Subject: Drone for thickness readings on tank walls

Hello,

We measure the wall thickness of steel storage tanks, and every reading above ladder height now costs us a rope team. We build our own field equipment. We'd like you to design a ducted four-rotor inspection drone with a probe arm. It should settle on the wall, stop its rotors and take readings. We'd build 25 a year.

It must park on upright shells 6 m across or larger, with paint up to 0.2 mm thick, for six hours, and keep five minutes of flying in the same pack. Once it is parked, no flat pack, reset or broken wire may let it fall, and a rope technician must be able to take a dead one off by hand.

From one parking place it should read anywhere in a band 150 mm high, with the probe square to the steel and pressed on with 4 to 7 N. The probe is ours: 10.5 mm across, 13 mm long, with a twin coaxial plug behind. Walls reach 60 °C. The arm must also carry 0.25 kg at its tip, for later tools. It needs at least 80 ml of couplant on board, filled from our Luer syringes (ISO 80369-7).

It will nudge walls at 0.2 m/s, and the blades must not touch anything when it does. Full thrust should be at least 1.8 times the weight. We want a stop button that can be reached from behind. Ready to fly, it may weigh 5.5 kg, and with the arm folded it must fit a van shelf 850 mm wide, 1,100 mm deep and 450 mm high. We fly in dry weather, from 0 °C up.

Parts, labour and the first year's tooling should stay under €9,000 a craft. We have mills, lathes, a router, sheet metal and welding, and suppliers for castings, mouldings, printing, spinning, springs, circuit boards and coatings, but nobody who lays up or cuts carbon fibre.

Regards,
Field Equipment

# The design

## What six hours on a wall asks for

My mass budget is 4.0 kg. Adding up the pieces gives about 4.55 kg dry and 4.6 kg with 80 ml of couplant, so I size for 45 N. Parked, that weight hangs about 420 mm from the steel: 45 × 0.42 = 18.9 N m. Two rows of feet 222 mm apart turn this into 43 N of pull on each upper foot. A stalled arm pressing with 17 N raises it to about 60 N.

Hovering takes about 36 A at 22.2 V, or 800 W. Parked electronics take about 4 W between readings, or 24 Wh in six hours. A 6 Ah pack holds 133 Wh.

## The main choices

| Choice | Option | At the brief's limits | Result |
|---|---|---|---|
| Holding on | Rotor thrust | 800 W × 6 h = 4,800 Wh | out |
| | Suction | lets go when the pump stops | out |
| | Plain electromagnets, 8 W each | 4 × 8 × 6 = 192 Wh, and a dead pack drops the craft | out |
| | Permanent magnets released by a pulse | no holding current | chosen |
| Propeller | 9 in | about 46 A; 4.8 min left after parking | out |
| | 14 in | about 866 mm wide | out |
| | 11.5 in | 36 A, 738 mm wide | chosen |
| Pack | Inside the body | with 0.25 kg at the tip, front motors hover at about 0.33 N m, rated 0.3 | out |
| | On a tail boom | 0.27 N m with the same load | chosen |
| Duct | One printed nylon shell | two 1.4 mm skins alone weigh about 340 g | out |
| | Thin skins bonded to a core | about 265 g complete | chosen |

## Balancing the feet

The feet weigh about 0.92 kg and sit 409 mm ahead of the rotors' centre: 376 kg mm. The pack's 0.76 kg at 439 mm behind gives back 334 kg mm. With the stop and the pack's bumper also behind, the centre of mass lies about 11 mm forward, and a front rotor carries 1 + 11/208 = 1.05 times its share.

The boom is a 20 × 20 × 1 mm square tube, which can't turn in its seats and carries the leads of pack and stop inside. At 3 g it sees 25 N × 217 mm = 5.4 N m, or 12 MPa.

## Ducts that carry the craft

The front ducts pass the feet's moment to the body. From foot to body, their lower walls are therefore closed to boxes: two 0.4 mm aluminium skins, the spider's ring above, nylon sills below. The long way round has a gap, so the short way may take a foot's whole 18.9/2 = 9.5 N m. Over an enclosed 500 mm² that is 9,500/(2 × 500 × 0.4) = 24 MPa from the weight, about 33 MPa with the probe stalled, and half as much in the 0.8 mm nylon sill.

The rear ducts carry no feet, so they get 0.2 mm lower liners and polycarbonate skirts. Round the blades, a 0.2 mm liner, a foam crown and a spun lip close the wall again. The tip gap is 3 mm. The spider's ring stands at least 0.7 mm proud of skins and rim, and meets a side wall first.

## Feet that follow a curved shell

On a 6 m tank, feet 416 mm apart meet the steel at asin(208/3,000) = 4°. Each magnet hangs on a spherical bearing with a rubber cushion and tilts 5°. It holds 300 N on bare steel and about 130 N across 0.25 mm of paint. A friction coefficient of 45/(4 × 130 − 17) = 0.09 is enough to keep the craft from sliding; whether chrome finds it on dusty paint must be tested.

A 50 kg load beam behind each magnet confirms its hold before the rotors stop. For a dead craft, an M4 screw behind each upper magnet tilts it off the steel. The craft is then swung down, which peels off the lower two. From then on only the technician's hand would hold 4.6 kg, so a short lanyard is clipped into an eye on the tail boom before the screws are turned. A craft that hangs there pulls the eye against the pack cradle's seat. At ten times the weight, the seat's glue sees 450/3,200 = 0.14 MPa. A first tug across the boom would put 450 N × 68 mm = 31 N m on the tail frame's printed seat, which is still to be worked out.

## An arm that pushes, then locks

Both joints use a bought linear actuator: 150 N, 40 mm stroke. Its screw locks without current, so neither joint needs a brake.

| Axis | Needed | Available |
|---|---|---|
| Rotor | 0.24 N m hovering, 0.27 with 0.25 kg at the tip | 0.3 rated, 0.5 peak |
| Shoulder, pressing | 5.2 N × 0.48 m = 2.5 N m | 150 N × 29.5 mm = 4.4 N m |
| Shoulder, 0.25 kg at full reach | about 1.4 N m | 2.7 N m on its shortest lever |
| Elbow, same load | about 1.2 N m | 2.9 N m |

The links are pairs of 7075 plates, 2 and 1.5 mm thick, on 6 mm axles in plastic bushes.

## A head that finds square

A ring in a fork gives the head ±15° of pitch and ±16° of yaw. The probe slides 5.5 mm against a spring that gives 4.6 N at rest and 6.1 N at full travel. After 2 mm a face ring seats on the wall and squares the head.

## Pieces at 25 craft a year

The first year's tooling counts towards the €9,000, so for 25 craft moulds don't pay. Shapes with bosses and sockets are printed, and most of the rest comes from sheet, bar and tube.

| Pieces | Material | Process, and what it asks |
|---|---|---|
| Frames, bulkheads, posts, blocks, sills, pods, saddles, cradle, tank ends, combs, guards, the head's fork, ring, holder and cover | PA12 | powder printing; openings to let powder out |
| Deck, floor, spider caps, cheeks, web | phenolic laminate | routed flat; corners to suit the cutter |
| Lips | 5052 | spun on one mandrel, vents milled |
| Front skirts, all liners | 5052 | laser-cut, rolled; open seams take up length errors |
| Rear skirts | polycarbonate | laser-cut, rolled hot |
| Spiders | ASA | milled from plate, both sides |
| Face ring, radio windows | ASA | turned |
| Rims, crowns, pack bumper | PVC foam | routed |
| Cushions | rubber | laser-cut |
| Arm plates, lanyard eye | 7075 | laser-cut, bush seats reamed, anodised |
| Axles, pins | 7075 | turned, hard anodised |
| Magnet carriers | 6061 | milled |
| Propeller nuts, magnet spacers | 6061 | turned |
| Probe sleeve, spacing sleeves | acetal | turned |
| Tail boom, tank tube | 6063, PVC | sawn |
| Springs | 304 | coiled |
| Payload board | FR4 | etched, placed |

Motors, propellers, controllers, actuators, magnets, load beams, bearings, gauge, pump, cameras, radios, pack and switches are bought.

## Leads, hose and stopping

Controller leads run inside each duct's wide strut. The feet's ribbons are taped round the lip. Arm leads and hose click into combs between the link plates, with a slack loop at the shoulder.

Couplant is half glycol, half water. At 10 ml/min it takes about 0.1 bar through the 1.5 mm hose, and about 0.3 bar at 0 °C.

The stop button stands on the pack cradle, and its four leads run through the tail boom above the pack's. It opens the rotor switch and the actuators' supply with no processor between. It doesn't release the magnets.

## Building and servicing

Units go on the floor first, then the tail with its boom, lanyard eye and cradle, the nose with the finished arm, the bulkheads and posts. Bonded ducts are bolted on from inside their bores. Motors and controllers follow. The feet are set against a flat plate before their screws are tightened.

The deck goes on next, then the propellers and the pack. With the hose parted and the arm stowed, the deck lifts off again and bares every board. A magnet or load beam comes away at its own plug.

## Check against the brief

| Target | Verdict |
|---|---|
| Six hours parked | met by calculation: 24 of 133 Wh, and the readings on top |
| Five minutes' flying besides | about 6 min at 80% discharge, less what the readings take; gauge and video must idle between them; after six hours at 0 °C the pack gives less, so its cold capacity must be worked in, and a larger pack fitted if that falls short; to be tested |
| Paint to 0.2 mm | missed: it holds by calculation, but on too thin a margin: a 6 m shell adds up to 0.05 mm at a magnet's edge, and at 0.25 mm it holds 130 N against 60 N, or 81 N where the weight pries. Lifting magnets are built for three times their load, so the upper two must hold 3 × 81 = 243 N there; weight, flying time, balance, release current, peeling force and the gap at a wider magnet's edge must be worked out anew |
| Shells from 6 m | met: 4° needed, 5° available |
| Stays on the wall without power | the magnets hold without current, but with enough in hand only once the upper ones are stronger |
| Dead craft removable by hand | by the peel screws, on a lanyard; to be tested |
| Band of 150 mm, square | met: about 200 mm on a flat wall, and on a 6 m shell, which stands 7 mm nearer there |
| 4 to 7 N | met: 4.6 to 6.1 N |
| Customer's probe | met for its body: 10.6 mm bore, 12.7 mm deep, so that its face stands 0.3 mm proud; the room behind suits a plug 5 mm across and 6 mm long, which I assumed, so you must tell me its size |
| Walls at 60 °C | to be tested; warm magnets hold less, so the new ones must reach their 243 N at this heat |
| 0.25 kg at the tip | met by shoulder and elbow; the front rotors, at 0.27 of 0.3 N m, have little left for heavier magnets and must be recalculated with them; the sprung head sags to its 15° stop under it, so such tools need a stiffer centring spring |
| 80 ml, Luer filling | met: about 100 ml up to the breather |
| Nudge at 0.2 m/s | to be tested |
| Thrust 1.8 times weight | 4 × 25/45 = 2.2; to be tested |
| Stop reached from behind | met: on the pack cradle its head stands 87 mm behind the ducts; on the rear bulkhead the hand would go 136 mm in between them, close to running blades |
| 5.5 kg | about 4.6 kg before the changes listed at the end; to be weighed with them. My own 4.0 kg budget is missed |
| 850 × 1,100 × 450 mm | met: 738 × 970 × 369 mm with the pack's bumper, which leaves 81 mm of height for taller rims |
| Dry weather from 0 °C | to be tested |
| €9,000 | not costed: parts, labour and tooling must be added up before release; printed nylon, sheet skins and bought actuators serve it |

I accept these weak spots, all but the pack's and the sills':
- Across 1 mm of paint a magnet holds only about 20 N, so the rotors must keep running there.
- The pack stands 150 mm behind the ducts, and a dented pack can burn. A foam bumper 20 mm thick, glued to its strap, guards its tail. But its cradle clears the ground by only 2 mm, which is too little: taller rims must lift it. Landing tests must show how much, and whether the bumper is thick enough.
- The ducts guard against a touch, not a crash.
- Two sills in each front duct leave a gap of about 22 mm between them. A longer sill must close it, or a sum must show that sill and glue on the short way last six hours.

The model that follows still lacks these, and each holds up its release:
- stronger upper magnets
- the taller rims
- the longer sills, or the sum that spares them
- a sum that shows that the tail frame's seat bears the lanyard's first tug, or a stronger seat

design.py (build123d, millimetres) builds the pieces and their assembly, and ends with product, the parts list, where each made piece names the folder of its shop programs. Its other words: bodies: what moves as one, the first standing still; joins: how the copies of a body hold; joints: a tree, each at 0 in the pose drawn; stops: copies that meet at the end of a range; loops: pins that close a linkage; springs: their two ends; cables: drawn only; order: each copy with the way it comes from, and how far; show: about six seconds of the product at work; bends: pressed aside as the other moves; yearly: how many are made in a year; spec: the ratings, loads, sizes and flows of such a product; drives: what moves each axis; tools: tool points with their payload; balances: it walks, flies, swims or balances. Part 1 of 4:

FILE: design.py
"""Ducted quadcopter that clings to a steel wall by four electromagnets and presses an ultrasonic probe to it."""

import math

from build123d import *


# ---- Fasteners and fits
M3 = 3
M3_CLEAR = 3.2
M3_DEPTH = 8  # full thread in pins and axles
INSERT_D, INSERT_L = 4, 4  # brass heat-set insert M3
PILOT = 2.3  # for 2.9 thread-forming screws
SMALL_PILOT, SMALL_CLEAR = 1.7, 2.4  # for 2.2 thread-forming screws
BOSS_D, BOSS_H = 8, 10
WALL = 1.4  # of printed pieces
WASHER_T = 0.5  # ISO 7089 M3
PRINT_PLAY = 0.25  # a side, where a piece slides in a printed one
BOND, LEAD_IN = 0.1, 0.6  # glue line; chamfer at a printed socket's mouth
SET_D, SET_L, SET_TIP = 2, 2.5, (1, 0.5)  # set screw M2 with a nylon tip

# ---- Duct: z from the floor, its own +X toward the middle of the craft
ROTOR_XY = 208  # rotor axes from the middle, both ways
DUCT_R, BORE_R, DUCT_H = 160, 149, 124
LIP_T, SKIN, FOIL = 0.3, 0.4, 0.2
SKIRT_R = DUCT_R - BOND  # outside of the outer skins
LINER_R = BORE_R + BOND  # inside of the inner skins
REAR_LINER_R = LINER_R + SKIN - FOIL  # the rear ducts' thin lower liners lie on the same blocks and rims
SEAM, SKIN_HOLE = 0.8, 3.6  # skirts and liners are open strips, sprung against their channels: the seam takes up what they are long or short
LIP_R = DUCT_R - 0.4  # room for the scatter of spinning, filled by the glue
RING_Z, RING_H, RING_WALL = 70, 12, 1.2  # the spider's H-section ring, which meets a wall first; the blades clear a bump of 0.35 m/s, and near steel the craft flies at 0.2
RING_TOP = RING_Z + RING_H
RING_LAP = (RING_H - RING_WALL) / 2  # depth of the channels that take the skins
CHANNEL_LEAD = 0.5  # chamfer at their mouths
LIP_CROWN_R, LIP_EDGE = 151, 3.5  # end of the flat crown, edge radius
LIP_LEAN = 20  # of the wall where the edge radius ends
LIP_SLOTS, LIP_SLOT_W, LIP_SLOT_DEEP, LIP_SLOT_R = 8, 4, 17, 155.5  # vents of the hollow wall
LIP_BREAK = 0.2  # the outer edges of the lip's bore and vents are broken
CROWN_BORE_R, CROWN_R, CROWN_H = LINER_R + FOIL + BOND, 155, 6  # foam core in the lip's edge
RIM_H, RIM_TENON, RIM_EDGE, RIM_PROUD = 24, 2.5, 4, 0.5
DRAIN_D, DRAIN_R, DRAIN_DEEP = 4, 156.5, 4.5  # in the rim's underside, one under each vent
RIM_GROOVE_W, RIM_GROOVE_DEEP = 7, 23
WALL_MID_R = (DUCT_R + BORE_R) / 2
SKIRT_H = RING_Z + RING_LAP - RIM_H
LINER_H = DUCT_H - LIP_T - (RING_TOP - RING_LAP)
KEY_HOLES, KEY_Z = 12, 3
LINER_KEYS = [(360 * (k + 0.5) / KEY_HOLES, KEY_Z) for k in range(KEY_HOLES)]  # angle, z: holes in the upper liner's lap, which key it to the glue in the ring
RING_DRAINS, RING_DRAIN_D = 16, 8  # through the ring's web: what comes in at the lip's vents runs down to the rim
HUB_R = 19
HUB_WAY = (32, 10)  # two crossed slots between the motor's screws let air through
STRUT_W, WIDE_STRUT_W, STRUT_ANGLE, STRUT_FILLET = 8, 22, 135, 9
STRUT_CHANNEL, CHANNEL_CORNER = (22, 145), 4  # radii between which the wide strut is hollow
NARROW_CHANNEL = (25, STRUT_CHANNEL[1])  # and the narrow ones
CAP_SCREW_R = 21.5  # a screw at the root of each narrow strut keeps the cap from peeling
STRUT_WINDOW, STRUT_WINDOW_RS = (30, 16), (56, 90, 124)  # in the wide strut, under the cap
LEAD_HOLE_R, LEAD_HOLE_D = 30, 10  # motor leads go down here
LEAD_WAY_W = 12  # notch for the controller's leads
SKIN_NOTCH = (15, 7)  # larger than the way, so the leads touch no skin's edge
CAP_T = 0.8
MOUNT_ANGLE = 42  # the duct is bolted at 0 and at this angle to each side
MOUNT_ZS = (31, 65)
BLOCK_Z = (RIM_H + RIM_TENON, RING_Z - 0.5)
BLOCK_W, BLOCK_WALL, BLOCK_WEB = 20, 0.8, 2
FOOT_BLOCK_W, FOOT_BLOCK_WEB, FOOT_BOLT_ANGLE, POWDER_HOLE_D = 34, 3, 4.5, 6
PEG_D, PEG_L, PEG_PITCH = 2.9, 2.2, 16  # two on each block set its place on the spider
SILL_ARC, SILL_H, SILL_WALL, SILL_ANGLES = 82, 3, 0.8, (87, 183, 273)  # from block to block round a front duct

# ---- Rotor
MOTOR_Z = RING_TOP + CAP_T
MOTOR_D, MOTOR_BASE_D, MOTOR_BASE_T, MOTOR_PCD = 52, 38, 4.5, 25  # 4608 outrunner, four M3 on a 25 circle
STATOR_D, CORE_D, BEARING_TUBE_D, MOTOR_SHAFT = 46, 26, 14, 4
STATOR_SLOTS, BELL_SPOKES = 12, 5
BELL_Z, BELL_TOP, BELL_CROWN, PROP_SEAT = 5, 24, 29, 34  # above the motor's base
STUD_D, STUD_L = 6, 14
PROP_HUB_D, PROP_HUB_H, PROP_PITCH = 17, 8, 114
BLADE = [(5, 12, 4.5), (18, 15, 3.4), (35, 27, 2.4), (55, 34, 2), (80, 33, 1.7), (105, 27, 1.4), (127, 19, 1.1), (139, 11, 0.8), (146, 4, 0.6)]  # radius, chord, thickness; the tips run 3 from the liner
PROP_ANGLES = (34, 149, 34, 149)
NUT_D, NUT_COLLAR, NUT_H, NUT_TIP_D = 10, 3, 18, 4.5
NUT_THREAD, NUT_DRILL = 9, 10.5  # the stud enters 6, and the tap's lead takes 3
NUT_BAR_D, NUT_BAR_Z = 2, 14  # for a tommy bar
NUT_LOCK_Z = 2.2  # a set screw holds the nut while the rotor brakes
MOTOR_SLEEVE_D, MOTOR_SLEEVE_L = 5, 16  # through pod, hub and cap: the motor's screws clamp only metal
POD_D, POD_Z, POD_ROOF_Z, POD_WALL = 52, 50, MOTOR_Z - MOTOR_SLEEVE_L, 0.8
POD_ROOF_T = 1
POD_VENT_R, POD_VENT_D, POD_EYE_D, POD_NOTCH = 20.5, 7, 14, 16
ESC, ESC_Z, ESC_HOLES = (22, 42, 5), 54, 36

# ---- Body
BODY_END, BODY_GAP_R = 216, 161.7  # ends of deck and floor; their edge from each rotor axis
PLATE_T = 1
FLOOR_TOP, DECK_Z = 24.5, RING_TOP
FLOOR_Z, DECK_TOP = FLOOR_TOP - PLATE_T, DECK_Z + PLATE_T
PAD_R = SKIRT_R + 0.05  # where brackets bear on the skirt
BULKHEAD_Y, BULKHEAD_W, BULKHEAD_FLANGE, BULKHEAD_BOLT = 206, 110, 11, (31, 201)
TAIL_BOLT_X = 38  # the rear bulkhead's screws stand in line with its gussets
POST_W, POST_BOLT_R, POST_WINDOW = 15, 172, (24, 10)  # from the rotor axis
BAY_W, BAY_Y, ROD_SLOT_W = 42, -176, 20  # the arm's notch in the nose
DECK_NOTCH_Y = -105  # the deck is cut back to here, so that it lifts off under the stowed boom; ledges on the keels fill the notch
RIBBON_ANGLE, RIBBON_NOTCH = 28, (4, 20)  # the feet's ribbon cables go down between deck and duct
KEEL_T, KEEL_Y, KEEL_BOLT = 2, (-211, -46), (26.5, -62)
KEEL_WINDOW, KEEL_WINDOW_YS, KEEL_WINDOW_Z, PIVOT_BOSS_D = (40, 40), (-150, -104), 50, 14
BACK_WINDOW, BACK_WINDOW_Z = (32, 34), 46
WINDOW_XS, WINDOW_D, WINDOW_BORE, WINDOW_T = (-92, -145, -198), 35, 28, 0.8
DECK_VENTS = [((-118, -38), (30, 4), 0), ((-54, -88), (26, 5), 90)]  # place, size, turn
FLOOR_VENT_W, FLOOR_VENT_PITCH = 10, 13  # too narrow for a finger
FLOOR_GRILLES = [((-20, 135), 90, 2, 62), ((20, 148), 90, 2, 36), ((0, -114), 90, 3, 110), ((90, 0), 0, 3, 66), ((168, 0), 90, 4, 60), ((-118, 0), 90, 1, 70), ((-163, 0), 90, 1, 60),
                 ((-54, -60), 90, 3, 66), ((0, 46), 90, 4, 36), ((-56, 62), 0, 3, 36), ((-56, 0), 0, 3, 36), ((58, -52), 0, 2, 50), ((22, 98), 90, 2, 30), ((0, -8), 0, 1, 50)]  # place, turn, slots, their length
SIDE_VENT, SIDE_VENT_PITCH, SIDE_VENTS = (40, 7.5), 10, 7
NOSE_EYE_X, NOSE_EYE_Z = 31, 64  # the pilot camera looks out of the nose right of the arm, the range finder left of it, both above the axle's screws
PILOT_CAMERA, PILOT_CAMERA_TILT, PILOT_CAMERA_PROUD = (12, 14), 30, 7  # it sees the wall from below the craft up to the probe
RANGE_FINDER = (10, 10)
BATTERY, BATTERY_Y, BATTERY_Z, BATTERY_EDGE = (60, 158, 40), 360, 3, 4  # on the tail boom, where it balances the feet
BATTERY_PLAY, BATTERY_PROUD, BATTERY_STOP = 0.4, 2, (20, 18)  # round its hard case; its tail stands out for the strap; x and height of the two ribs that stop its nose
TUNNEL_T, TUNNEL_ROOF_START, TUNNEL_ROOF_END, TUNNEL_LOW_Y = 1, 310, 456, 490  # behind the roof the walls fall to the ledge, and leave the pack to the fingers
TUNNEL_WINDOWS = [(413, 12, 36, 11), (453, 12, 36, 11), (493, 12, 36, 11)]  # y, z, length, height
LEDGE_W, LEDGE_ROOT_X, LEDGE_TAPER_Y = 2.4, 40, 420  # along the tunnel's walls, and flared round its end wall
STRAP, STRAP_Z, STRAP_KEEPER, STRAP_KEEPER_YS = (16, 1), 12, 8, (433, 473)  # lengthwise round tunnel and pack, between ledge and keepers
PACK_BUMPER_T = 20  # foam behind the pack's tail
TAIL_BOOM_W, TAIL_BOOM_T, TAIL_BOOM_Y = 20, 1, (170, 330)  # square tube at the socket's height; the pack's leads run in it
TAIL_BOOM_BOND = 0.2  # glue line in its two seats
TAIL_BUSH_W, TAIL_BUSH_L, TAIL_BOOM_WAY = TAIL_BOOM_W - 2 * (TAIL_BOOM_T + PRINT_PLAY), 10, (15, 8)  # a slotted bush in each seat enters the boom, and keeps the leads off its cut end and the screw's tip
TAIL_SEAT_W, TAIL_SEAT_YS = TAIL_BOOM_W + 2 * (TAIL_BOOM_BOND + WALL), (222, 290)  # outside of the seats; their mouths in tail frame and cradle
TAIL_SCREW_YS = (TAIL_BOOM_Y[0] + TAIL_BUSH_L / 2, TAIL_BOOM_Y[1] - TAIL_BUSH_L / 2)  # a screw from below locks the boom in each seat
LANYARD_W, LANYARD_T, LANYARD_D, LANYARD_X = 28, 2, 16, 22.5  # the lanyard's eye: its hole lies beside the boom
SPINE_Y, SPINE_FLANGE_W, SPINE_WINDOW, SPINE_WINDOW_YS, SPINE_WINDOW_Z = 94, 6, (31, 44), (117, 153), 51
CONSOLE_T, CONSOLE_H, MAIN_PAD_T, MAIN_PAD_H = 2, 26, 2.5, 20  # the thick places of bulkhead and tunnel that bear the buttons and the socket
BUTTON_AT, MAIN_Z = (-16, 65), BATTERY_Z + 30  # x, z: the magnet button lies over the tail boom and between the ducts
BUTTON_D, BUTTON_TRAVEL, BUTTON_DEPTH, BUTTON_TAB = 12, 1.5, 18, (2.5, 5)  # 12 mm panel push button
STOP_D, STOP_COLLAR, STOP_HEAD, STOP_RISE, STOP_TRAVEL = 16, (20, 5), (30, 14), 27, 4  # 16 mm emergency stop
STOP_THREAD, STOP_NUT, STOP_DEPTH, STOP_BLOCK, STOP_TAB = 9.5, (20, 4), 28, (8.8, 17.8), (2.8, 0.5, 6)
STOP_AT, STOP_PANEL = (TUNNEL_ROOF_END - STOP_RISE, 61), (28, 25)  # y, z: on the tunnel's roof, well behind the ducts; height of its panel, length of the gussets
STOP_WAY, STOP_WAY_Z, STOP_HOLE_Y, STOP_HOLE_L = (8, 4), 5.2, 343, 12  # its leads' way over the pack's in the tail boom's bushes, and their hole in the cradle's roof
MAIN, MAIN_NOSE, MAIN_FLANGE, MAIN_HOLES, MAIN_PITCH = (26, 13, 18), (22, 9, 10), (46, 15, 4), 37, 11  # 150 A panel socket, and the plug in the pack's nose
MAIN_PROUD = MAIN_FLANGE[2]
MAIN_Y = BATTERY_Y - MAIN_PROUD  # inside of the tunnel's end wall
TUNNEL_X, TUNNEL_Y = BATTERY[0] / 2 + BATTERY_PLAY + TUNNEL_T, (MAIN_Y - TUNNEL_T, BATTERY_Y + BATTERY[1] - BATTERY_PROUD)  # its outside
TAIL_SEAT_Z = (MAIN_Z - TAIL_SEAT_W / 2, MAIN_Z + TAIL_SEAT_W / 2)
ROOT_WALL, ROOT_WINDOW_D, ROOT_WINDOW_X = 2, 12, 24  # the box round the boom's root; the powder leaves it through roof and bottom
ROOT_Y = TAIL_BOOM_Y[0] - WALL  # its front
XT30, XT30_AT, XT30_PITCH = (5.4, 10.4, 12), (25.5, 10), 5  # XT30 sockets of the power board, with their plugs
ROTOR_SWITCH, ROTOR_SWITCH_AT, ROTOR_SWITCH_HOLES = (34, 56, 14), (22, 98), 44
STACK_Y, STACK_HOLES, SPACER_H, DAMPER_H, PCB_T = -8, 30.5, 8, 10, 1.6  # 30.5 flight board pattern
BOARD, BOARD_R, BOARD_AT, BOARD_HOLES = (90, 60), 3, (90, 0), (82, 52)
BOARD_Z = FLOOR_TOP + SPACER_H
PLUGS = {"supply": (-38, -9), "flight": (-38, 8), "gauge": (-25, 25), "amplifier": (-11, 25), "button": (1, 25), "shoulder": (16, 25), "elbow": (29.5, 25),
         "left magnets": (-21, -25), "right magnets": (3, -25), "pump": (21, -25), "stop": (40, 0)}  # on the payload board
XH_PITCH, ZH_PITCH = 2.5, 1.5  # of its JST XH and ZH plugs
SOCKET_H = 3  # keyed sockets on the bought modules
GAUGE, GAUGE_AT, GAUGE_HOLES = (40, 64, 16), (-56, 62), 50
AMPLIFIER, AMPLIFIER_AT = (30, 44, 6), (56, 66)
PUMP, PUMP_AT, PUMP_HOLES, PUMP_MOTOR, PUMP_BARB = (28, 22, 28), (48, -84), 18, (14, 26), (7, -4)
RADIO, AERIAL_H, RADIO_AT = (24, 36, 7), 46, [(WINDOW_XS[0], 0), (WINDOW_XS[1], 0), (-182, 16)]

# ---- Couplant reservoir, along y
TANK_X, TANK_Z, TANK_D, TANK_WALL = 46, 103, 30, 1
TANK_Y = (-51, 126)
TANK_END_R, TANK_SOCKET, TANK_PICKUP = 18, 10, 11.5
NOSE_DOME, NOSE_SPOUT, NOSE_SPOUT_D = 19, 9, 10  # ahead of the tube's end
NOSE_HOLLOW = (14, 5, 16)  # the dome is part of the reservoir: radius at its mouth and at its end, and its depth
TAIL_Y = (101, 135)
TANK_BOLT_X, TANK_BOLT_YS = 9, (-56, 130.5)
TANK_BOSS_H = BOSS_H + 2  # a boss shuts each screw's hole off from the couplant
HOSE_D, HOSE_BORE, HOSE_NOTCH_Y, HOSE_NOTCH = 2.5, 1.5, -114, (8, 4)  # the hose passes the deck in a notch beside the right keel
COUPLING, COUPLING_STEM = (7, 12), 6  # parts the hose from the spout, and shuts both
DRAIN_SEAT_D = 6.5
LUER, LUER_STEM, LUER_BORE, LUER_TAPER = (7.8, 8), (6, 5), 4.3, 0.06  # female Luer, ISO 80369-7
FILL_FROM, FILL_RISE, FILL_BOSS, FILL_WAY_D = (3, -1), 45, (10, 13), 3  # y, z; the syringe stands up and back, between the rear ducts
BREATHER_D, BREATHER_AT = 1.2, (-6, 10)

# ---- Foot: y and z from the middle between its two load beams
FOOT_Y, FOOT_Z, MAGNET_Z = -406, 131, 111
BEAM_W, BEAM_Z, BEAM_ROOT, BEAM_FIXED, BEAM_FREE, BEAM_PATCH = 14, (1, 89), 30, (7, 24), (66, 83), 24
MAGNET_D, MAGNET_L, MAGNET_POLE, MAGNET_WALL, MAGNET_COIL = 35, 25, 15, 2.2, 21
GUARD_T, GUARD_L, GUARD_BORE = 0.8, 3, 31  # the ring on each magnet's back
CUSHION_GAP, CUSHION_D, CUSHION_T, FOOT_TILT = 2.6, 16, 3, 5
SPACER_FLANGE_T, SPACER_EDGE = 5, 0.2  # the magnet spacer's flange lies between magnet and cushion
MAGNET_GAP = CUSHION_GAP + SPACER_FLANGE_T
FLEXURE_D, FLEXURE_PITCH = 9.5, 9  # the load beam's two bores
CARRIER_T, CARRIER_W, CARRIER_R, CARRIER_START = 6, 13, 10, 60
CARRIER_HOLE_D, CARRIER_HOLE_Z = 8, 74.5  # lightening hole
PEEL_D, PEEL_L, PEEL_PITCH, PEEL_R, PEEL_GAP = 4, 16, 0.7, 12.5, 1.6  # set screw M4 behind each upper magnet: from the magnet's axis, and clear of its back
GE_BORE, GE_OD, GE_W, GE_BALL, GE_BALL_W, GE_SEAT, GE_RELIEF = 5, 14, 4, 10, 6, 4.5, 12  # GE5 spherical plain bearing
GE_PRESS, MAGNET_SPACER_D, MAGNET_SPACER_BORE = 0.04, 7.5, GE_BORE + 0.2
CARRIER_Y = BEAM_W / 2
BALL_Y = CARRIER_Y + CARRIER_T - GE_SEAT + GE_W / 2
MAGNET_SPACER_L = BALL_Y - GE_BALL_W / 2 - (CARRIER_Y - MAGNET_GAP)
CHEEK_T = 2
CHEEK = [(-7, -59), (15, -59), (15, -71), (31.5, -71), (31.5, -39), (13, 80), (5, 88), (-7, 88)]  # y, z
CHEEK_BOLTS = ((23, -64), (23, -22))
CHEEK_WINDOW = [(11, -8), (22, -8), (15.8, 32), (11, 32)]
SADDLE_W, SADDLE_R, SADDLE_Z = 42, 166, (18, 84)
SADDLE_POCKET, SADDLE_POCKET_ANGLE = (22, 11), 4.8  # in its back, beside the rib and between the screws
RIB_R, RIB_Z, RIB_TOP_W = 181.5, (36, 116), 12  # solid: it carries the whole craft's moment on the wall
FOOT_SOCKET, FOOT_SOCKET_SUNK = (12, 10, 8), 1  # on the rib's top between the cheeks: each magnet and load beam plugs in here
RIBBON_ZS = (88, 96)  # the magnets' and the load beams' ribbon, taped round the lip

# ---- Arm, in the plane of y and z
SHOULDER = (-200, 50)
BOOM_CRANK, SHOULDER_LEVER, BOOM_L, BOOM_W, BOOM_ANGLE, BOOM_LUG = 53, 36, 355, 20, 30.5, 209
FORE_CRANK, ELBOW_LEVER, FORE_CRANK_ANGLE, FORE_ANGLE = 51, 32, 147, 175
FORE_L, FORE_W, FORE_PIN, FORE_BOLTS, HEAD_REACH = 304.5, 16, 140, (266, 283), 336
BOOM_T, FORE_T = 2, 1.5
LINK_BREAK = 0.3  # chamfer round both faces of the links' plates
BOOM_GAP, FORE_GAP, AXLE_GAP, KNEE_R = 33.5, 28, 40, 4
PIN_D, PIN_PLAY = 6, 0.05
BUSH_OD, BUSH_L, BUSH_FLANGE, BUSH_T = 8, 4, 12, 1  # flanged plain bush 6 x 8 x 4, sold oversize for a seat of 8 H7; the next link traps its flange
SLEEVE_D, SLEEVE_PLAY = 9.2, 0.15
WEB_T, WEB_SPAN, WEB_HOLE_D, WEB_HOLE_FIRST, WEB_HOLE_PITCH, WEB_HOLES = 1.5, (24, 158), 23, 44, 28.5, 5
WEB_TABS, WEB_TAB_L, WEB_SLOT_W = (58, 115), 14, 1.7
COMB_T, COMB_H, COMB_SLOT, COMB_INSET, COMB_MOUTH = 3, 6, (3.5, 2.8), 4.25, 1.6
BOOM_COMBS, BOOM_LEAD_V, FORE_COMBS, FORE_LEAD_V = (58, 144), -7, (40, 170), -5  # along and across the link
ACT_CLOSED, ACT_STROKE, ACT_ROD_D, ACT_LUG_W = 132, 40, 9, 8
ACT_BOX, ACT_BOX_SPAN, ACT_TUBE_W, ACT_TUBE_END = (18, 20), (8, 55), 14, 116
SHOULDER_RANGE, ELBOW_RANGE = (-16, 60), (-5, 70)  # the shoulder's is its actuator's whole stroke, from end switch to end switch

# ---- Probe head: z forward from the gimbal's centre, y up
FORK_IN, FORK_OUT, FORK_H, FORK_TIP, FORK_BAR, STEM_END = 23.8, 31, 15, 5, (-31, -25), -78
SPRING_BAR_Z, SPRING_BAR_D, STEM_NOTCH = -41, 2.5, (12, -46)
STEM_WALL, STEM_POCKET_DEEP, STEM_POCKETS = 1.8, 6, [(-61.5, 9), (-41, 16)]  # middle and length of each
GIMBAL_R, GIMBAL_BORE_R, GIMBAL_T, LOBE_W, LOBE_Y, LOBE_NOTCH = 23.5, 19.5, 9, 24, 28, (16, 21.5)
DOWEL_D, DOWEL_L, DOWEL_RIDGE = 3, 10, 0.04  # ISO 8745 grooved pin; its ridges as driven
HOLDER_R, HOLDER_Z, TRUNNION_D = 17.5, (-7, 13.5), 11
HOLDER_GROOVE = (10.5, 15.5, 5.5)  # radii and depth, under the face ring
FACE_R, FACE_BORE_R, FACE_T, FACE_EDGE = 18.5, 10.5, 4, 0.5
PROBE_D, PROBE_L, PROBE_TIP = 10.5, 13, 19.5
PROBE_PLUG = (5, 6)  # the twin coaxial plug on its back
PROBE_PROUD = PROBE_TIP - HOLDER_Z[1] - FACE_T
PLUNGE = 5.5  # the face ring seats after 2; the rest is for weld beads and small pipes
PROBE_SLEEVE_D = 16
PROBE_COLLAR_D, PROBE_COLLAR_Z, PROBE_SEAT_Z = 22, (-1, 6), 5
PROBE_FIT, PROBE_SET_Z, KEY_HOLE_D = 0.1, 10.5, 2.4  # the probe slides out forward once its set screw, reached through the holder, is slack
FILM, COUPLANT_D, COUPLANT_Y = 0.3, 1.5, 6.6  # the couplant comes out just above the probe's face, and floods this gap to the wall
HOSE_SEAT_Y, NIPPLE_TAP, NIPPLE_DRILL = 8, 4.5, 5.5  # M3 in the sleeve's collar, for the hose's nipple
NIPPLE_THREAD, NIPPLE_HEX, NIPPLE_BARB, NIPPLE_BORE = 3.5, (4.5, 2.5), (2.2, 4.5), 1  # hexagon and barb: across and long
NIPPLE_SLOT_W = 5.7  # in the holder's back
BACK_T, BACK_BOLT_R, BACK_BOLT_ANGLE = 2, 13.5, 55  # a driver reaches both screws past the fork
EYE_Z, PROBE_LEAD_X = -12, -2
BORESCOPE, BORESCOPE_AT, BORESCOPE_CLIP = (8, 36), (-27.5, -12, -8), 16  # under the left tine: it sees the face ring meet the wall
PLUNGE_SPRING = {"wire": 0.6, "outer": 10, "active_coils": 5, "free_length": 29, "fitted_length": PROBE_SEAT_Z - HOLDER_Z[0], "ends": "closed"}  # 4.6 N, and 5.2 as the ring seats
CENTRING_SPRING = {"wire": 0.5, "outer": 4, "active_coils": 27, "free_length": 20, "fitted_length": 25.25, "ends": "hooks"}  # 2.5 N
HEAD_PITCH = 15
PITCH_STOP_Z = -(GIMBAL_T / 2 + FORK_H / 2 * math.sin(math.radians(HEAD_PITCH))) / math.cos(math.radians(HEAD_PITCH))
HEAD_YAW = round(math.degrees(math.acos(HOLDER_R / math.hypot(GIMBAL_BORE_R, GIMBAL_T / 2)) - math.atan2(GIMBAL_T / 2, GIMBAL_BORE_R)))

UP = (Align.CENTER, Align.CENTER, Align.MIN)
DOWN = (Align.CENTER, Align.CENTER, Align.MAX)
SIDES = (1, -1)


def polar(length, angle, start=(0, 0)):
    return start[0] + length * math.cos(math.radians(angle)), start[1] + length * math.sin(math.radians(angle))


def radial(angle, r, z, outward=True):
    """A place on a duct's wall, its Z along the radius."""
    return Rot(0, 0, angle) * Pos(r, 0, z) * Rot(0, 90 if outward else -90, 0)


def side_view(point, angle, x=0):
    """A place in the arm's plane: X at that angle from +y toward +z, Z along +x."""
    return Location(Plane((x, *point), (0, *polar(1, angle)), (1, 0, 0)))


def heading(a, b):
    return math.degrees(math.atan2(b[1] - a[1], b[0] - a[0]))


def corners(w, h):
    return [(i * w / 2, j * h / 2) for i in SIDES for j in SIDES]


KNEE = polar(BOOM_CRANK, 90, SHOULDER)
SHOULDER_PUSH = polar(SHOULDER_LEVER, 90, SHOULDER)
ANCHOR = polar(ACT_CLOSED + ACT_STROKE, 0, polar(SHOULDER_LEVER, 90 + SHOULDER_RANGE[1], SHOULDER))  # the shoulder's actuator lies level at full stroke
ELBOW_ANCHOR = polar(BOOM_LUG, BOOM_ANGLE, KNEE)
ELBOW = polar(BOOM_L, BOOM_ANGLE, KNEE)
ELBOW_PUSH = polar(ELBOW_LEVER, FORE_CRANK_ANGLE, ELBOW)
FORE_CORNER = polar(FORE_CRANK, FORE_CRANK_ANGLE, ELBOW)
GIMBAL = polar(HEAD_REACH, FORE_ANGLE, FORE_CORNER)

# Front right, front left, rear left, rear right
ROTORS = [(ROTOR_XY, -ROTOR_XY), (-ROTOR_XY, -ROTOR_XY), (-ROTOR_XY, ROTOR_XY), (ROTOR_XY, ROTOR_XY)]
DUCTS = [Pos(*at) * Rot(0, 0, heading(at, (0, 0))) for at in ROTORS]
MOUNT_ANGLES = (-MOUNT_ANGLE, 0, MOUNT_ANGLE)
MOTOR_BOLTS = [polar(MOTOR_PCD / 2, 45 + 90 * k) for k in range(4)]
CAP_BOLTS = [polar(CAP_SCREW_R, s * STRUT_ANGLE) for s in SIDES]
PEG_HOLES = [polar(PEG_PITCH / 2, angle + s * 90, polar(WALL_MID_R, angle)) for angle in (*MOUNT_ANGLES, STRUT_ANGLE, -STRUT_ANGLE) for s in SIDES]
FRAME_BOLTS = [
    *[tuple((Rot(0, 0, turn) * Pos(s * (BULKHEAD_BOLT[0] if turn else TAIL_BOLT_X), BULKHEAD_BOLT[1])).position)[:2] for turn in (180, 0, -90, 90) for s in SIDES],
    *[tuple((duct * Pos(POST_BOLT_R, 0)).position)[:2] for duct in DUCTS],
    *[(s * KEEL_BOLT[0], KEEL_BOLT[1]) for s in SIDES],
    (0, SPINE_Y),
]  # through deck and floor: nose, tail, right, left, posts, keels, spine
SPACERS = [*[(x, y + STACK_Y) for x, y in corners(STACK_HOLES, STACK_HOLES)], *[(x + BOARD_AT[0], y + BOARD_AT[1]) for x, y in corners(*BOARD_HOLES)]]
UNIT_BOLTS = [*[(GAUGE_AT[0], GAUGE_AT[1] + s * GAUGE_HOLES / 2) for s in SIDES], *[(PUMP_AT[0] + s * PUMP_HOLES / 2, PUMP_AT[1]) for s in SIDES],
              *[(ROTOR_SWITCH_AT[0], ROTOR_SWITCH_AT[1] + s * ROTOR_SWITCH_HOLES / 2) for s in SIDES]]
TANK_BOLTS = [(TANK_X + s * TANK_BOLT_X, y) for y in TANK_BOLT_YS for s in SIDES]


# ======== Duct

def spider_plan():
    """Ring, hub and three struts, seen from above."""
    with BuildSketch() as plan:
        Circle(BORE_R - RING_WALL)
        Circle(HUB_R, mode=Mode.SUBTRACT)
        for angle, width in ((0, WIDE_STRUT_W), (STRUT_ANGLE, STRUT_W), (-STRUT_ANGLE, STRUT_W)):
            with Locations(Rot(0, 0, angle) * Pos(DUCT_R / 2, 0)):
                Rectangle(DUCT_R, width, mode=Mode.SUBTRACT)
        fillet([v for v in plan.vertices() if len([e for e in plan.edges() if e.geom_type == GeomType.LINE and e.distance_to(v) < 0.01])], STRUT_FILLET)
    with BuildSketch() as spider:
        Circle(DUCT_R + RING_WALL)
        add(plan.sketch, mode=Mode.SUBTRACT)
        for turn in (0, 90):
            SlotOverall(*HUB_WAY, rotation=turn, mode=Mode.SUBTRACT)
        with Locations(*MOTOR_BOLTS):
            Circle((MOTOR_SLEEVE_D + BOND) / 2, mode=Mode.SUBTRACT)
        with Locations((LEAD_HOLE_R, 0)):
            Circle(LEAD_HOLE_D / 2, mode=Mode.SUBTRACT)
    return spider.sketch


def make_spider():
    length, middle = STRUT_CHANNEL[1] - STRUT_CHANNEL[0], sum(STRUT_CHANNEL) / 2
    with BuildPart() as spider:
        extrude(spider_plan(), RING_H)
        with BuildSketch(Plane.XY, Plane.XY.offset(RING_H - RING_LAP)):  # channels for the skins
            Circle(DUCT_R)
            Circle(BORE_R, mode=Mode.SUBTRACT)
        extrude(amount=RING_LAP, mode=Mode.SUBTRACT)
        faces = spider.edges().filter_by(GeomType.CIRCLE).group_by(Axis.Z)
        chamfer([e for e in faces[0] + faces[-1] if round(e.radius, 2) in (BORE_R, DUCT_R)], CHANNEL_LEAD)
        with Locations(*PEG_HOLES):
            Cylinder(M3_CLEAR / 2, RING_H, align=UP, mode=Mode.SUBTRACT)
        with PolarLocations(WALL_MID_R, RING_DRAINS, 180 / RING_DRAINS):
            Cylinder(RING_DRAIN_D / 2, RING_H, align=UP, mode=Mode.SUBTRACT)
        with BuildSketch(Plane.XY.offset(RING_WALL)):  # the cap closes the narrow struts to boxes
            with Locations(*[Rot(0, 0, s * STRUT_ANGLE) * Pos(sum(NARROW_CHANNEL) / 2, 0) for s in SIDES]):
                SlotOverall(NARROW_CHANNEL[1] - NARROW_CHANNEL[0], STRUT_W - 2 * RING_WALL)
        extrude(amount=RING_H, mode=Mode.SUBTRACT)
        with Locations(*CAP_BOLTS):
            Cylinder(SMALL_PILOT / 2, RING_H, align=UP, mode=Mode.SUBTRACT)
        with BuildSketch():  # the wide strut is open below, for the leads
            with Locations((middle, 0)):
                RectangleRounded(length, WIDE_STRUT_W - 2 * RING_WALL, CHANNEL_CORNER)
        extrude(amount=RING_H - RING_WALL, mode=Mode.SUBTRACT)
        with BuildSketch():
            with Locations(*[(r, 0) for r in STRUT_WINDOW_RS]):
                RectangleRounded(*STRUT_WINDOW, CHANNEL_CORNER)
        extrude(amount=RING_H, mode=Mode.SUBTRACT)
        with Locations((BORE_R, 0)):
            Box(30, LEAD_WAY_W, RING_LAP, align=UP, mode=Mode.SUBTRACT)
    return spider.part


def make_spider_cap():
    with BuildPart() as cap:
        extrude(spider_plan(), CAP_T)
        Cylinder(BORE_R - RING_WALL - 2, CAP_T, align=UP, mode=Mode.INTERSECT)
        with Locations(*CAP_BOLTS):
            Cylinder(SMALL_CLEAR / 2, CAP_T, align=UP, mode=Mode.SUBTRACT)
    return cap.part


def lip_line(inset):
    """The lip's section from the bore over the crown to its lower edge, that far under its outside; z from the top."""
    centre = (LIP_CROWN_R, -LIP_EDGE)
    shoulder = polar(LIP_EDGE, LIP_LEAN, centre)
    flank = (LIP_R - shoulder[0]) / (1 - math.cos(math.radians(LIP_LEAN)))
    with BuildLine() as line:
        crown = Line((LINER_R, -inset), (LIP_CROWN_R, -inset))
        edge = RadiusArc(crown @ 1, polar(LIP_EDGE - inset, LIP_LEAN, centre), LIP_EDGE - inset)
        side = RadiusArc(edge @ 1, (LIP_R - inset, shoulder[1] - flank * math.sin(math.radians(LIP_LEAN))), flank - inset)
        Line(side @ 1, (LIP_R - inset, RING_TOP - RING_LAP - DUCT_H))
    return line.wire()


def make_lip():
    outside, inside = lip_line(0), lip_line(LIP_T)
    with BuildPart() as lip:
        with BuildSketch(Plane.XZ):
            with BuildLine():
                add([outside, inside])
                Line(outside @ 0, inside @ 0)
                Line(outside @ 1, inside @ 1)
            make_face()
        revolve(axis=Axis.Z)
        with BuildSketch():
            with PolarLocations(LIP_SLOT_R + 5, LIP_SLOTS):
                SlotCenterToCenter(10, LIP_SLOT_W)
        extrude(amount=-LIP_SLOT_DEEP, mode=Mode.SUBTRACT)
    return lip.part


def make_crown():
    """Bonded in the lip's edge and round the upper liner's top: it closes lip and liner to a metal box where the blades run, and keeps the liner round."""
    inside = lip_line(LIP_T + BOND)
    with BuildPart() as crown:
        with BuildSketch(Plane.XZ):
            with BuildLine():
                add(inside)
                Polyline(inside @ 1, (LINER_R, (inside @ 1).Y), inside @ 0)
            make_face()
            with Locations((CROWN_BORE_R, -LIP_T - BOND)):
                Rectangle(CROWN_R - CROWN_BORE_R, CROWN_H, align=(Align.MIN, Align.MAX), mode=Mode.INTERSECT)
        revolve(axis=Axis.Z)
    return crown.part


def hoop(inner_r, height, holes=(), notch=False, thickness=SKIN):
    """A rolled skin from z = 0, its seam toward the body: screw holes as (angle, z), and a notch in its top edge for the controller's leads."""
    with BuildPart() as skin:
        Cylinder(inner_r + thickness, height, align=UP)
        Cylinder(inner_r, height, align=UP, mode=Mode.SUBTRACT)
        with Locations((inner_r, 0)):
            Box(4, SEAM, height, align=UP, mode=Mode.SUBTRACT)
        for angle, z in holes:
            with Locations(radial(angle, inner_r, z)):
                Cylinder(SKIN_HOLE / 2, 4, mode=Mode.SUBTRACT)
        if notch:
            with Locations((inner_r, 0, height)):
                Box(4, *SKIN_NOTCH, align=DOWN, mode=Mode.SUBTRACT)
    return skin.part


MOUNT_HOLES = [(angle, z - RIM_H) for angle in MOUNT_ANGLES for z in MOUNT_ZS]  # the middle block is the seam's strap, and its screws clamp both ends
FOOT_BOLTS = [(s * FOOT_BOLT_ANGLE, z) for s in SIDES for z in MOUNT_ZS]


def skirt_holes(foot):
    """The holes of a skirt whose foot lies to that side (1, -1)."""
    return MOUNT_HOLES + [(foot * STRUT_ANGLE + angle, z - RIM_H) for angle, z in FOOT_BOLTS]


def make_upper_liner():
    return hoop(LINER_R, LINER_H, LINER_KEYS, thickness=FOIL)


def make_lower_liner():
    return hoop(REAR_LINER_R, SKIRT_H, MOUNT_HOLES, notch=True, thickness=FOIL)


def make_front_liner():
    return hoop(LINER_R, SKIRT_H, MOUNT_HOLES, notch=True)


def make_right_skirt():
    return hoop(SKIRT_R - SKIN, SKIRT_H, skirt_holes(1), notch=True)


def make_left_skirt():
    return hoop(SKIRT_R - SKIN, SKIRT_H, skirt_holes(-1), notch=True)


def make_rear_skirt():
    return hoop(SKIRT_R - SKIN, SKIRT_H, MOUNT_HOLES, notch=True)


RIM_R = (BORE_R - RIM_PROUD, DUCT_R + RIM_PROUD)
CORE_R = (LINER_R + SKIN + BOND, SKIRT_R - SKIN - BOND)  # the room between the lower skins


def make_rim():
    """The landing bumper, which also closes the wall below."""
    with BuildPart() as rim:
        with BuildSketch(Plane.XZ) as section:
            with Locations((WALL_MID_R, 0)):
                Rectangle(RIM_R[1] - RIM_R[0], RIM_H, align=(Align.CENTER, Align.MIN))
                fillet(section.vertices().group_by(Axis.Y)[0], RIM_EDGE)
            with Locations((WALL_MID_R, RIM_H + RIM_TENON)):
                Rectangle(CORE_R[1] - CORE_R[0], RIM_TENON, align=(Align.CENTER, Align.MAX))
                Rectangle(RIM_GROOVE_W, RIM_GROOVE_DEEP, align=(Align.CENTER, Align.MAX), mode=Mode.SUBTRACT)
        revolve(axis=Axis.Z)
        with PolarLocations(DRAIN_R, LIP_SLOTS):
            Cylinder(DRAIN_D / 2, DRAIN_DEEP, align=UP, mode=Mode.SUBTRACT)
    return rim.part


def core_block(width, angles, web):
    """A stretch of the room between the lower skins: hollow, with a web and two bosses at each of these angles, and two horns whose pegs enter the spider."""
    thick, seat = CORE_R[1] - CORE_R[0], RING_Z + RING_LAP
    screws = [radial(angle, WALL_MID_R, z) for angle in angles for z in MOUNT_ZS]
    with BuildPart() as hollow:
        with BuildSketch(Plane.XZ):
            with Locations((WALL_MID_R, sum(BLOCK_Z) / 2)):
                RectangleRounded(thick - 2 * BLOCK_WALL, BLOCK_Z[1] - BLOCK_Z[0] - 2 * BLOCK_WALL, 1)
        revolve(axis=Axis.Z)
        with Locations(*screws):
            Cylinder(BOSS_D / 2, 2 * thick, mode=Mode.SUBTRACT)
        with Locations(*[radial(angle, WALL_MID_R, sum(MOUNT_ZS) / 2) for angle in angles]):
            Box(MOUNT_ZS[1] - MOUNT_ZS[0], web, 2 * thick, mode=Mode.SUBTRACT)
    with BuildPart() as block:
        with BuildSketch(Plane.XZ) as section:
            with Locations((WALL_MID_R, BLOCK_Z[0])):
                Rectangle(thick, seat - BLOCK_Z[0], align=(Align.CENTER, Align.MIN))
            chamfer(section.vertices(), CHANNEL_LEAD)
        revolve(axis=Axis.Z)
        add(hollow.part, mode=Mode.SUBTRACT)
        with Locations((DUCT_R, 0)):
            Box(DUCT_R, width, DUCT_H, align=UP, mode=Mode.INTERSECT)
        with Locations((WALL_MID_R, 0, BLOCK_Z[1])):  # the controller's leads pass between the horns
            Box(2 * thick, LEAD_WAY_W, RING_H, align=UP, mode=Mode.SUBTRACT)
        with Locations(*[(WALL_MID_R, s * PEG_PITCH / 2, seat) for s in SIDES]):
            Cylinder(PEG_D / 2, PEG_L, align=UP)
        chamfer(block.edges().group_by(Axis.Z)[-1], CHANNEL_LEAD)
        with Locations(*screws):
            Cylinder(M3_CLEAR / 2 + 0.1, 2 * thick, mode=Mode.SUBTRACT)
    return block.part


def make_wall_block():
    return core_block(BLOCK_W, [0], BLOCK_WEB)


FOOT_INSERT_R = CORE_R[0] + 0.1  # the inserts go in from the bore's side, so the saddle's screws draw them against a shoulder


def make_foot_block():
    with BuildPart() as block:
        add(core_block(FOOT_BLOCK_W, [s * FOOT_BOLT_ANGLE for s in SIDES], FOOT_BLOCK_WEB))
        with Locations(*[radial(angle, FOOT_INSERT_R + INSERT_L, z) for angle, z in FOOT_BOLTS]):
            Cylinder(INSERT_D / 2, 2 * INSERT_L, align=DOWN, mode=Mode.SUBTRACT)
        with Locations((WALL_MID_R, 0)):
            Cylinder(POWDER_HOLE_D / 2, DUCT_H, align=UP, mode=Mode.SUBTRACT)
    return block.part


def make_sill():
    """Closes a front duct's wall below to a box, which carries the foot's moment round to the body in torsion."""
    width = CORE_R[1] - CORE_R[0]
    with BuildPart() as sill:
        with BuildSketch(Plane.XZ.rotated((0, 0, -SILL_ARC / 2))):
            with Locations((WALL_MID_R, BLOCK_Z[0])):
                Rectangle(width, SILL_H, align=(Align.CENTER, Align.MIN))
            with Locations((WALL_MID_R, BLOCK_Z[0] + SILL_WALL)):
                Rectangle(width - 2 * SILL_WALL, SILL_H, align=(Align.CENTER, Align.MIN), mode=Mode.SUBTRACT)
        revolve(axis=Axis.Z, revolution_arc=SILL_ARC)
    return sill.part


# ======== Rotor

def make_motor_base():
    with BuildPart() as base:
        Cylinder(MOTOR_BASE_D / 2, MOTOR_BASE_T, align=UP)
        with PolarLocations(MOTOR_BASE_D / 2, 3, 90, 270):
            Cylinder(6, MOTOR_BASE_T, align=UP, mode=Mode.SUBTRACT)
        Cylinder(BEARING_TUBE_D / 2, BELL_TOP, align=UP)
        Cylinder(MOTOR_SHAFT / 2 + 0.05, BELL_TOP, align=UP, mode=Mode.SUBTRACT)
        with Locations(*MOTOR_BOLTS):
            Cylinder(M3 / 2, MOTOR_BASE_T, align=UP, mode=Mode.SUBTRACT)
    return base.part


def make_motor_core():
    with BuildPart() as core:
        with BuildSketch(Plane.XY.offset(BELL_Z + 5)):
            Circle(CORE_D / 2)
            Circle(BEARING_TUBE_D / 2, mode=Mode.SUBTRACT)
        extrude(amount=BELL_TOP - BELL_Z - 6)
    return core.part


def make_motor_windings():
    with BuildPart() as windings:
        with BuildSketch(Plane.XZ):
            with Locations(((CORE_D + STATOR_D) / 4, (BELL_Z + BELL_TOP) / 2 + 0.5)):
                RectangleRounded((STATOR_D - CORE_D) / 2, BELL_TOP - BELL_Z - 2, 2)
        revolve(axis=Axis.Z)
        with PolarLocations(STATOR_D / 2 - 4, STATOR_SLOTS):
            Box(11, 1.5, BELL_TOP, align=UP, mode=Mode.SUBTRACT)
    return windings.part


def make_motor_bell():
    ring_r, hub_r = STATOR_D / 2 + 0.3, PROP_HUB_D / 2 - 1
    with BuildPart() as bell:
        with BuildSketch(Plane.XZ):
            Polygon((0, 1), (MOTOR_SHAFT / 2, 1), (MOTOR_SHAFT / 2, BELL_TOP + 0.1), (hub_r - 1, BELL_TOP + 0.1), (hub_r, BELL_CROWN - 2), (ring_r - 1, BELL_TOP - 0.2), (ring_r, BELL_TOP - 1.5),
                    (ring_r, BELL_Z), (MOTOR_D / 2 - 0.6, BELL_Z), (MOTOR_D / 2, BELL_Z + 0.6), (MOTOR_D / 2, BELL_TOP - 0.6), (ring_r + 1.5, BELL_TOP + 1), (hub_r + 1, BELL_CROWN),
                    (hub_r, BELL_CROWN + 1), (hub_r, PROP_SEAT), (STUD_D / 2, PROP_SEAT), (STUD_D / 2, PROP_SEAT + STUD_L - 0.6), (STUD_D / 2 - 0.6, PROP_SEAT + STUD_L), (0, PROP_SEAT + STUD_L), align=None)
        revolve(axis=Axis.Z)
        with BuildSketch(Plane.XY.offset(BELL_TOP - 2)) as windows:  # between the spokes
            Circle(ring_r - 0.8)
            Circle(hub_r + 2, mode=Mode.SUBTRACT)
            with PolarLocations(ring_r / 2, BELL_SPOKES):
                Rectangle(ring_r, 6, mode=Mode.SUBTRACT)
            fillet([v for v in windows.vertices() if math.hypot(v.X, v.Y) > ring_r - 2], 2)
        extrude(amount=10, mode=Mode.SUBTRACT)
    return bell.part


def propeller(hand):
    """Two blades; hand 1 lifts when it turns anticlockwise from above."""
    sections = []
    for r, chord, thick in BLADE:
        twist = min(math.degrees(math.atan2(PROP_PITCH, 2 * math.pi * r)), 1.3 * r)
        with BuildSketch(Plane.YZ.offset(r) * Pos(0, PROP_HUB_H / 2) * Rot(0, 0, hand * twist)) as section:
            with BuildLine():
                edges = [(-chord / 2, 0), (chord / 2, 0)]
                Spline(edges[0], (hand * chord / 10, 0.7 * thick), edges[1])
                Spline(edges[1], (hand * chord / 10, -0.3 * thick), edges[0])
            make_face()
        sections.append(section.sketch)
    with BuildPart() as blade:
        loft(sections)
    with BuildPart() as prop:
        Cylinder(PROP_HUB_D / 2, PROP_HUB_H, align=UP)
        with PolarLocations(0, 2):
            add(blade.part)
        Cylinder(STUD_D / 2 + 0.05, PROP_HUB_H, align=UP, mode=Mode.SUBTRACT)
    return prop.part


def make_anticlockwise_propeller():
    return propeller(1)


def make_clockwise_propeller():
    return propeller(-1)


NUT_PROFILE = [(NUT_D / 2, 0), (NUT_D / 2, NUT_COLLAR), (NUT_TIP_D / 2, NUT_H - 1), (NUT_TIP_D / 2 - 1, NUT_H)]
NUT_LOCK = radial(90, STUD_D / 2, NUT_LOCK_Z)


def bullet_nut():
    with BuildPart() as nut:
        with BuildSketch(Plane.XZ):
            Polygon((0, 0), *NUT_PROFILE, (0, NUT_H), align=None)
        revolve(axis=Axis.Z)
        Cylinder(STUD_D / 2, NUT_THREAD, align=UP, mode=Mode.SUBTRACT)  # M6
        Cylinder(STUD_D / 2 - 0.5, NUT_DRILL, align=UP, mode=Mode.SUBTRACT)
        with Locations((0, 0, NUT_BAR_Z)):
            Cylinder(NUT_BAR_D / 2, NUT_D, rotation=(0, 90, 0), mode=Mode.SUBTRACT)
        with Locations(NUT_LOCK):  # M2
            Cylinder(SET_D / 2, STUD_D, mode=Mode.SUBTRACT)
    return nut.part


def make_propeller_nut():
    return bullet_nut()


def make_left_hand_nut():
    return bullet_nut()  # for the clockwise rotors, so that drag tightens every nut

def make_pod():
    """Hangs under the hub on the washers of the motor's screws, and holds the speed controller in the wash."""
    with BuildPart() as pod:
        with Locations((0, 0, POD_Z)):
            Cylinder(POD_D / 2, POD_ROOF_Z + POD_ROOF_T - POD_Z, align=UP)
        chamfer(pod.edges().group_by(Axis.Z)[-1], LEAD_IN)
        with Locations((0, 0, POD_ROOF_Z)):
            Cylinder(POD_D / 2 - POD_WALL, DUCT_H, align=DOWN, mode=Mode.SUBTRACT)
            with Locations(*MOTOR_BOLTS):
                Cylinder(BOSS_D / 2, RING_Z - POD_ROOF_Z, align=UP)
                Cylinder(MOTOR_SLEEVE_D / 2 + PRINT_PLAY, MOTOR_SLEEVE_L, mode=Mode.SUBTRACT)
            with PolarLocations(POD_VENT_R, 4, 45):
                Cylinder(POD_VENT_D / 2, 10, mode=Mode.SUBTRACT)
            Cylinder(POD_EYE_D / 2, 10, mode=Mode.SUBTRACT)  # under the hub's slots
            with Locations((POD_D / 2 - 4, 0)):  # the leads come through here
                Box(POD_NOTCH, POD_NOTCH, 2 * (POD_ROOF_Z - ESC_Z), mode=Mode.SUBTRACT)
            with Locations((8 - POD_D / 2, 0)):
                Cylinder(5, 10, mode=Mode.SUBTRACT)
        with Locations(*[(0, s * ESC_HOLES / 2, ESC_Z + ESC[2]) for s in SIDES]):
            Cylinder(3, POD_ROOF_Z - ESC_Z - ESC[2], align=UP)
            Cylinder(SMALL_PILOT / 2, 6.5, align=UP, mode=Mode.SUBTRACT)
    return pod.part


def make_speed_controller():
    with BuildPart() as esc:
        with BuildSketch():
            RectangleRounded(*ESC[:2], 2)
            with GridLocations(0, ESC_HOLES, 1, 2):
                Circle(SMALL_CLEAR / 2, mode=Mode.SUBTRACT)
        extrude(amount=ESC[2])
        with GridLocations(3, 0, 6, 1):  # the heat sink's fins
            Box(1.5, ESC_HOLES - 8, 2, align=DOWN)
    return esc.part


# ======== Body

def body_plan(bolts):
    """The cross between the ducts, with the arm's notch in its nose."""
    with BuildSketch() as plan:
        Rectangle(2 * BODY_END, 2 * BODY_END)
        with Locations(*ROTORS):
            Circle(BODY_GAP_R, mode=Mode.SUBTRACT)
        with Locations((0, -BODY_END)):
            RectangleRounded(BAY_W, 2 * (BODY_END + BAY_Y), 4, mode=Mode.SUBTRACT)
        fillet([v for v in plan.vertices() if max(abs(v.X), abs(v.Y)) > BODY_END - 0.01], 2)
        with Locations(*bolts):
            Circle(M3_CLEAR / 2, mode=Mode.SUBTRACT)
    return plan.sketch


def make_deck():
    notch_w = BAY_W + 2 * (KEEL_T + 2 * PRINT_PLAY)
    with BuildPart() as deck:
        extrude(body_plan(FRAME_BOLTS + TANK_BOLTS), PLATE_T)
        with BuildSketch():
            with Locations((0, -BODY_END)):
                RectangleRounded(notch_w, 2 * (BODY_END + DECK_NOTCH_Y), 2)
            with Locations((notch_w / 2, HOSE_NOTCH_Y)):
                SlotOverall(*HOSE_NOTCH)
            with Locations(*[Pos(*at) * Rot(0, 0, heading(at, (0, 0)) + s * RIBBON_ANGLE) * Pos(BODY_GAP_R, 0) for at, s in zip(ROTORS, SIDES)]):
                RectangleRounded(2 * RIBBON_NOTCH[0], RIBBON_NOTCH[1], 2)
            with Locations(*[(x, 0) for x in WINDOW_XS]):
                Circle(WINDOW_BORE / 2)
            for at, vent, turn in DECK_VENTS:
                with Locations(at):
                    SlotOverall(*vent, rotation=turn)
        extrude(amount=PLATE_T, mode=Mode.SUBTRACT)
    return deck.part


def make_floor():
    with BuildPart() as floor:
        extrude(body_plan(FRAME_BOLTS + SPACERS + UNIT_BOLTS), PLATE_T)
        with BuildSketch():
            for at, turn, count, length in FLOOR_GRILLES:
                with Locations(Pos(*at) * Rot(0, 0, turn)):
                    with GridLocations(0, FLOOR_VENT_PITCH, 1, count):
                        SlotOverall(length, FLOOR_VENT_W)
            with Locations((0, BODY_END)):  # the tail boom's seat hangs through this notch
                RectangleRounded(TAIL_SEAT_W + 2 * PRINT_PLAY, 2 * (BODY_END - ROOT_Y + WALL), 2)
        extrude(amount=PLATE_T, mode=Mode.SUBTRACT)
    return floor.part


def duct_room():
    """What a duct takes up, as the brackets see it: they bear on the skirt, and clear the rim and the spider."""
    with BuildPart() as room:
        Cylinder(BODY_GAP_R, DUCT_H, align=UP)
        with BuildSketch(Plane.XY.offset(RIM_H + 0.5)):
            Circle(BODY_GAP_R)
            Circle(PAD_R, mode=Mode.SUBTRACT)
        extrude(amount=RING_Z - RIM_H - 1, mode=Mode.SUBTRACT)
    return room.part


def frame_boss():
    """The two bosses on one bolt line: a pilot hole toward the floor, a seat for an insert toward the deck. Gives them and their holes."""
    with BuildPart() as bosses:
        with Locations((0, 0, FLOOR_TOP)):
            Cylinder(BOSS_D / 2, BOSS_H + 1, align=UP)
        with Locations((0, 0, DECK_Z)):
            Cylinder(BOSS_D / 2, INSERT_L + 2.5, align=DOWN)
    with BuildPart() as holes:
        with Locations((0, 0, FLOOR_TOP)):
            Cylinder(PILOT / 2, BOSS_H + 1, align=UP)
        with Locations((0, 0, DECK_Z)):
            Cylinder(INSERT_D / 2, INSERT_L + 2.5, align=DOWN)
    return bosses.part, holes.part


def bulkhead(bolt_x=BULKHEAD_BOLT[0]):
    """The wall that closes the body's arm on +Y, and is bolted to the duct at each side."""
    bosses, holes = frame_boss()
    mounts = [duct * radial(s * MOUNT_ANGLE, PAD_R - 1, z) for duct, s in ((DUCTS[2], 1), (DUCTS[3], -1)) for z in MOUNT_ZS]
    with BuildPart() as wall:
        with Locations((0, BULKHEAD_Y, FLOOR_TOP)):
            Box(BULKHEAD_W, BULKHEAD_FLANGE, DECK_Z - FLOOR_TOP, align=(Align.CENTER, Align.MAX, Align.MIN))
        with Locations((0, BULKHEAD_Y - WALL, FLOOR_TOP + WALL)):
            Box(BULKHEAD_W, BULKHEAD_FLANGE, DECK_Z - FLOOR_TOP - 2 * WALL, align=(Align.CENTER, Align.MAX, Align.MIN), mode=Mode.SUBTRACT)
        with Locations(*mounts):
            Box(BOSS_D, BOSS_D + 2.5, BOSS_H, align=UP)
        with Locations(*[(s * bolt_x, BULKHEAD_BOLT[1]) for s in SIDES]):
            add(bosses)
            add(holes, mode=Mode.SUBTRACT)
        with Locations(*mounts):
            Cylinder(INSERT_D / 2, BOSS_H - 1.5, align=UP, mode=Mode.SUBTRACT)
        with Locations(*ROTORS[2:]):
            add(duct_room(), mode=Mode.SUBTRACT)
    return wall.part


def make_side_bulkhead():
    with BuildPart() as side:
        add(bulkhead())
        with BuildSketch(Plane.XZ.offset(-BULKHEAD_Y)):
            with Locations((0, (FLOOR_TOP + DECK_Z) / 2 + 2)):
                with GridLocations(SIDE_VENT_PITCH, 0, SIDE_VENTS, 1):
                    SlotOverall(*SIDE_VENT, rotation=90)
        extrude(amount=WALL, mode=Mode.SUBTRACT)
    return side.part


def on_console(at):
    """A place on the rear bulkhead's face, its Z rearward."""
    return Pos(at[0], BULKHEAD_Y, at[1]) * Rot(-90, 0, 0)


MAIN_SOCKET = Pos(0, MAIN_Y, MAIN_Z) * Rot(-90, 0, 0)
STOP = Pos(0, *STOP_AT) * Rot(-90, 0, 0)
SOCKET_SCREWS = [MAIN_SOCKET * Pos(s * MAIN_HOLES / 2, 0, -MAIN_PAD_T) * Rot(180, 0, 0) for s in SIDES]


def boom_seat(end, mouth, screw_y):
    """A square sleeve for the tail boom, from a shoulder behind that end of it to the mouth, with the leads' bush on the shoulder. Gives it and its hollow."""
    depth, bore = abs(mouth - end), TAIL_BOOM_W + 2 * TAIL_BOOM_BOND
    shoulder = Plane((0, end, MAIN_Z), (1, 0, 0), (0, mouth - end, 0))
    with BuildPart() as sleeve:
        with BuildSketch(shoulder.offset(-WALL)):
            Rectangle(TAIL_SEAT_W, TAIL_SEAT_W)
        extrude(amount=WALL + depth)
    with BuildPart() as hollow:
        with BuildSketch(shoulder.offset(depth - LEAD_IN)):
            Rectangle(bore, bore)
        with BuildSketch(shoulder.offset(depth)):
            Rectangle(bore + 2 * LEAD_IN, bore + 2 * LEAD_IN)
        loft()
        with BuildSketch(shoulder):
            Rectangle(bore, bore)
        extrude(amount=depth)
        with BuildSketch(shoulder):
            Rectangle(TAIL_BUSH_W, TAIL_BUSH_W)
        extrude(amount=TAIL_BUSH_L, mode=Mode.SUBTRACT)
        with BuildSketch(shoulder.offset(-WALL)):
            SlotOverall(*TAIL_BOOM_WAY)
        extrude(amount=WALL + TAIL_BUSH_L)
        with Locations((0, end, MAIN_Z + STOP_WAY_Z)):  # for the stop's leads
            Box(STOP_WAY[0], 2 * (WALL + TAIL_BUSH_L), STOP_WAY[1])
        with Locations((0, screw_y, MAIN_Z)):
            Cylinder(SMALL_CLEAR / 2, TAIL_SEAT_W / 2, align=DOWN)
    return sleeve.part, hollow.part
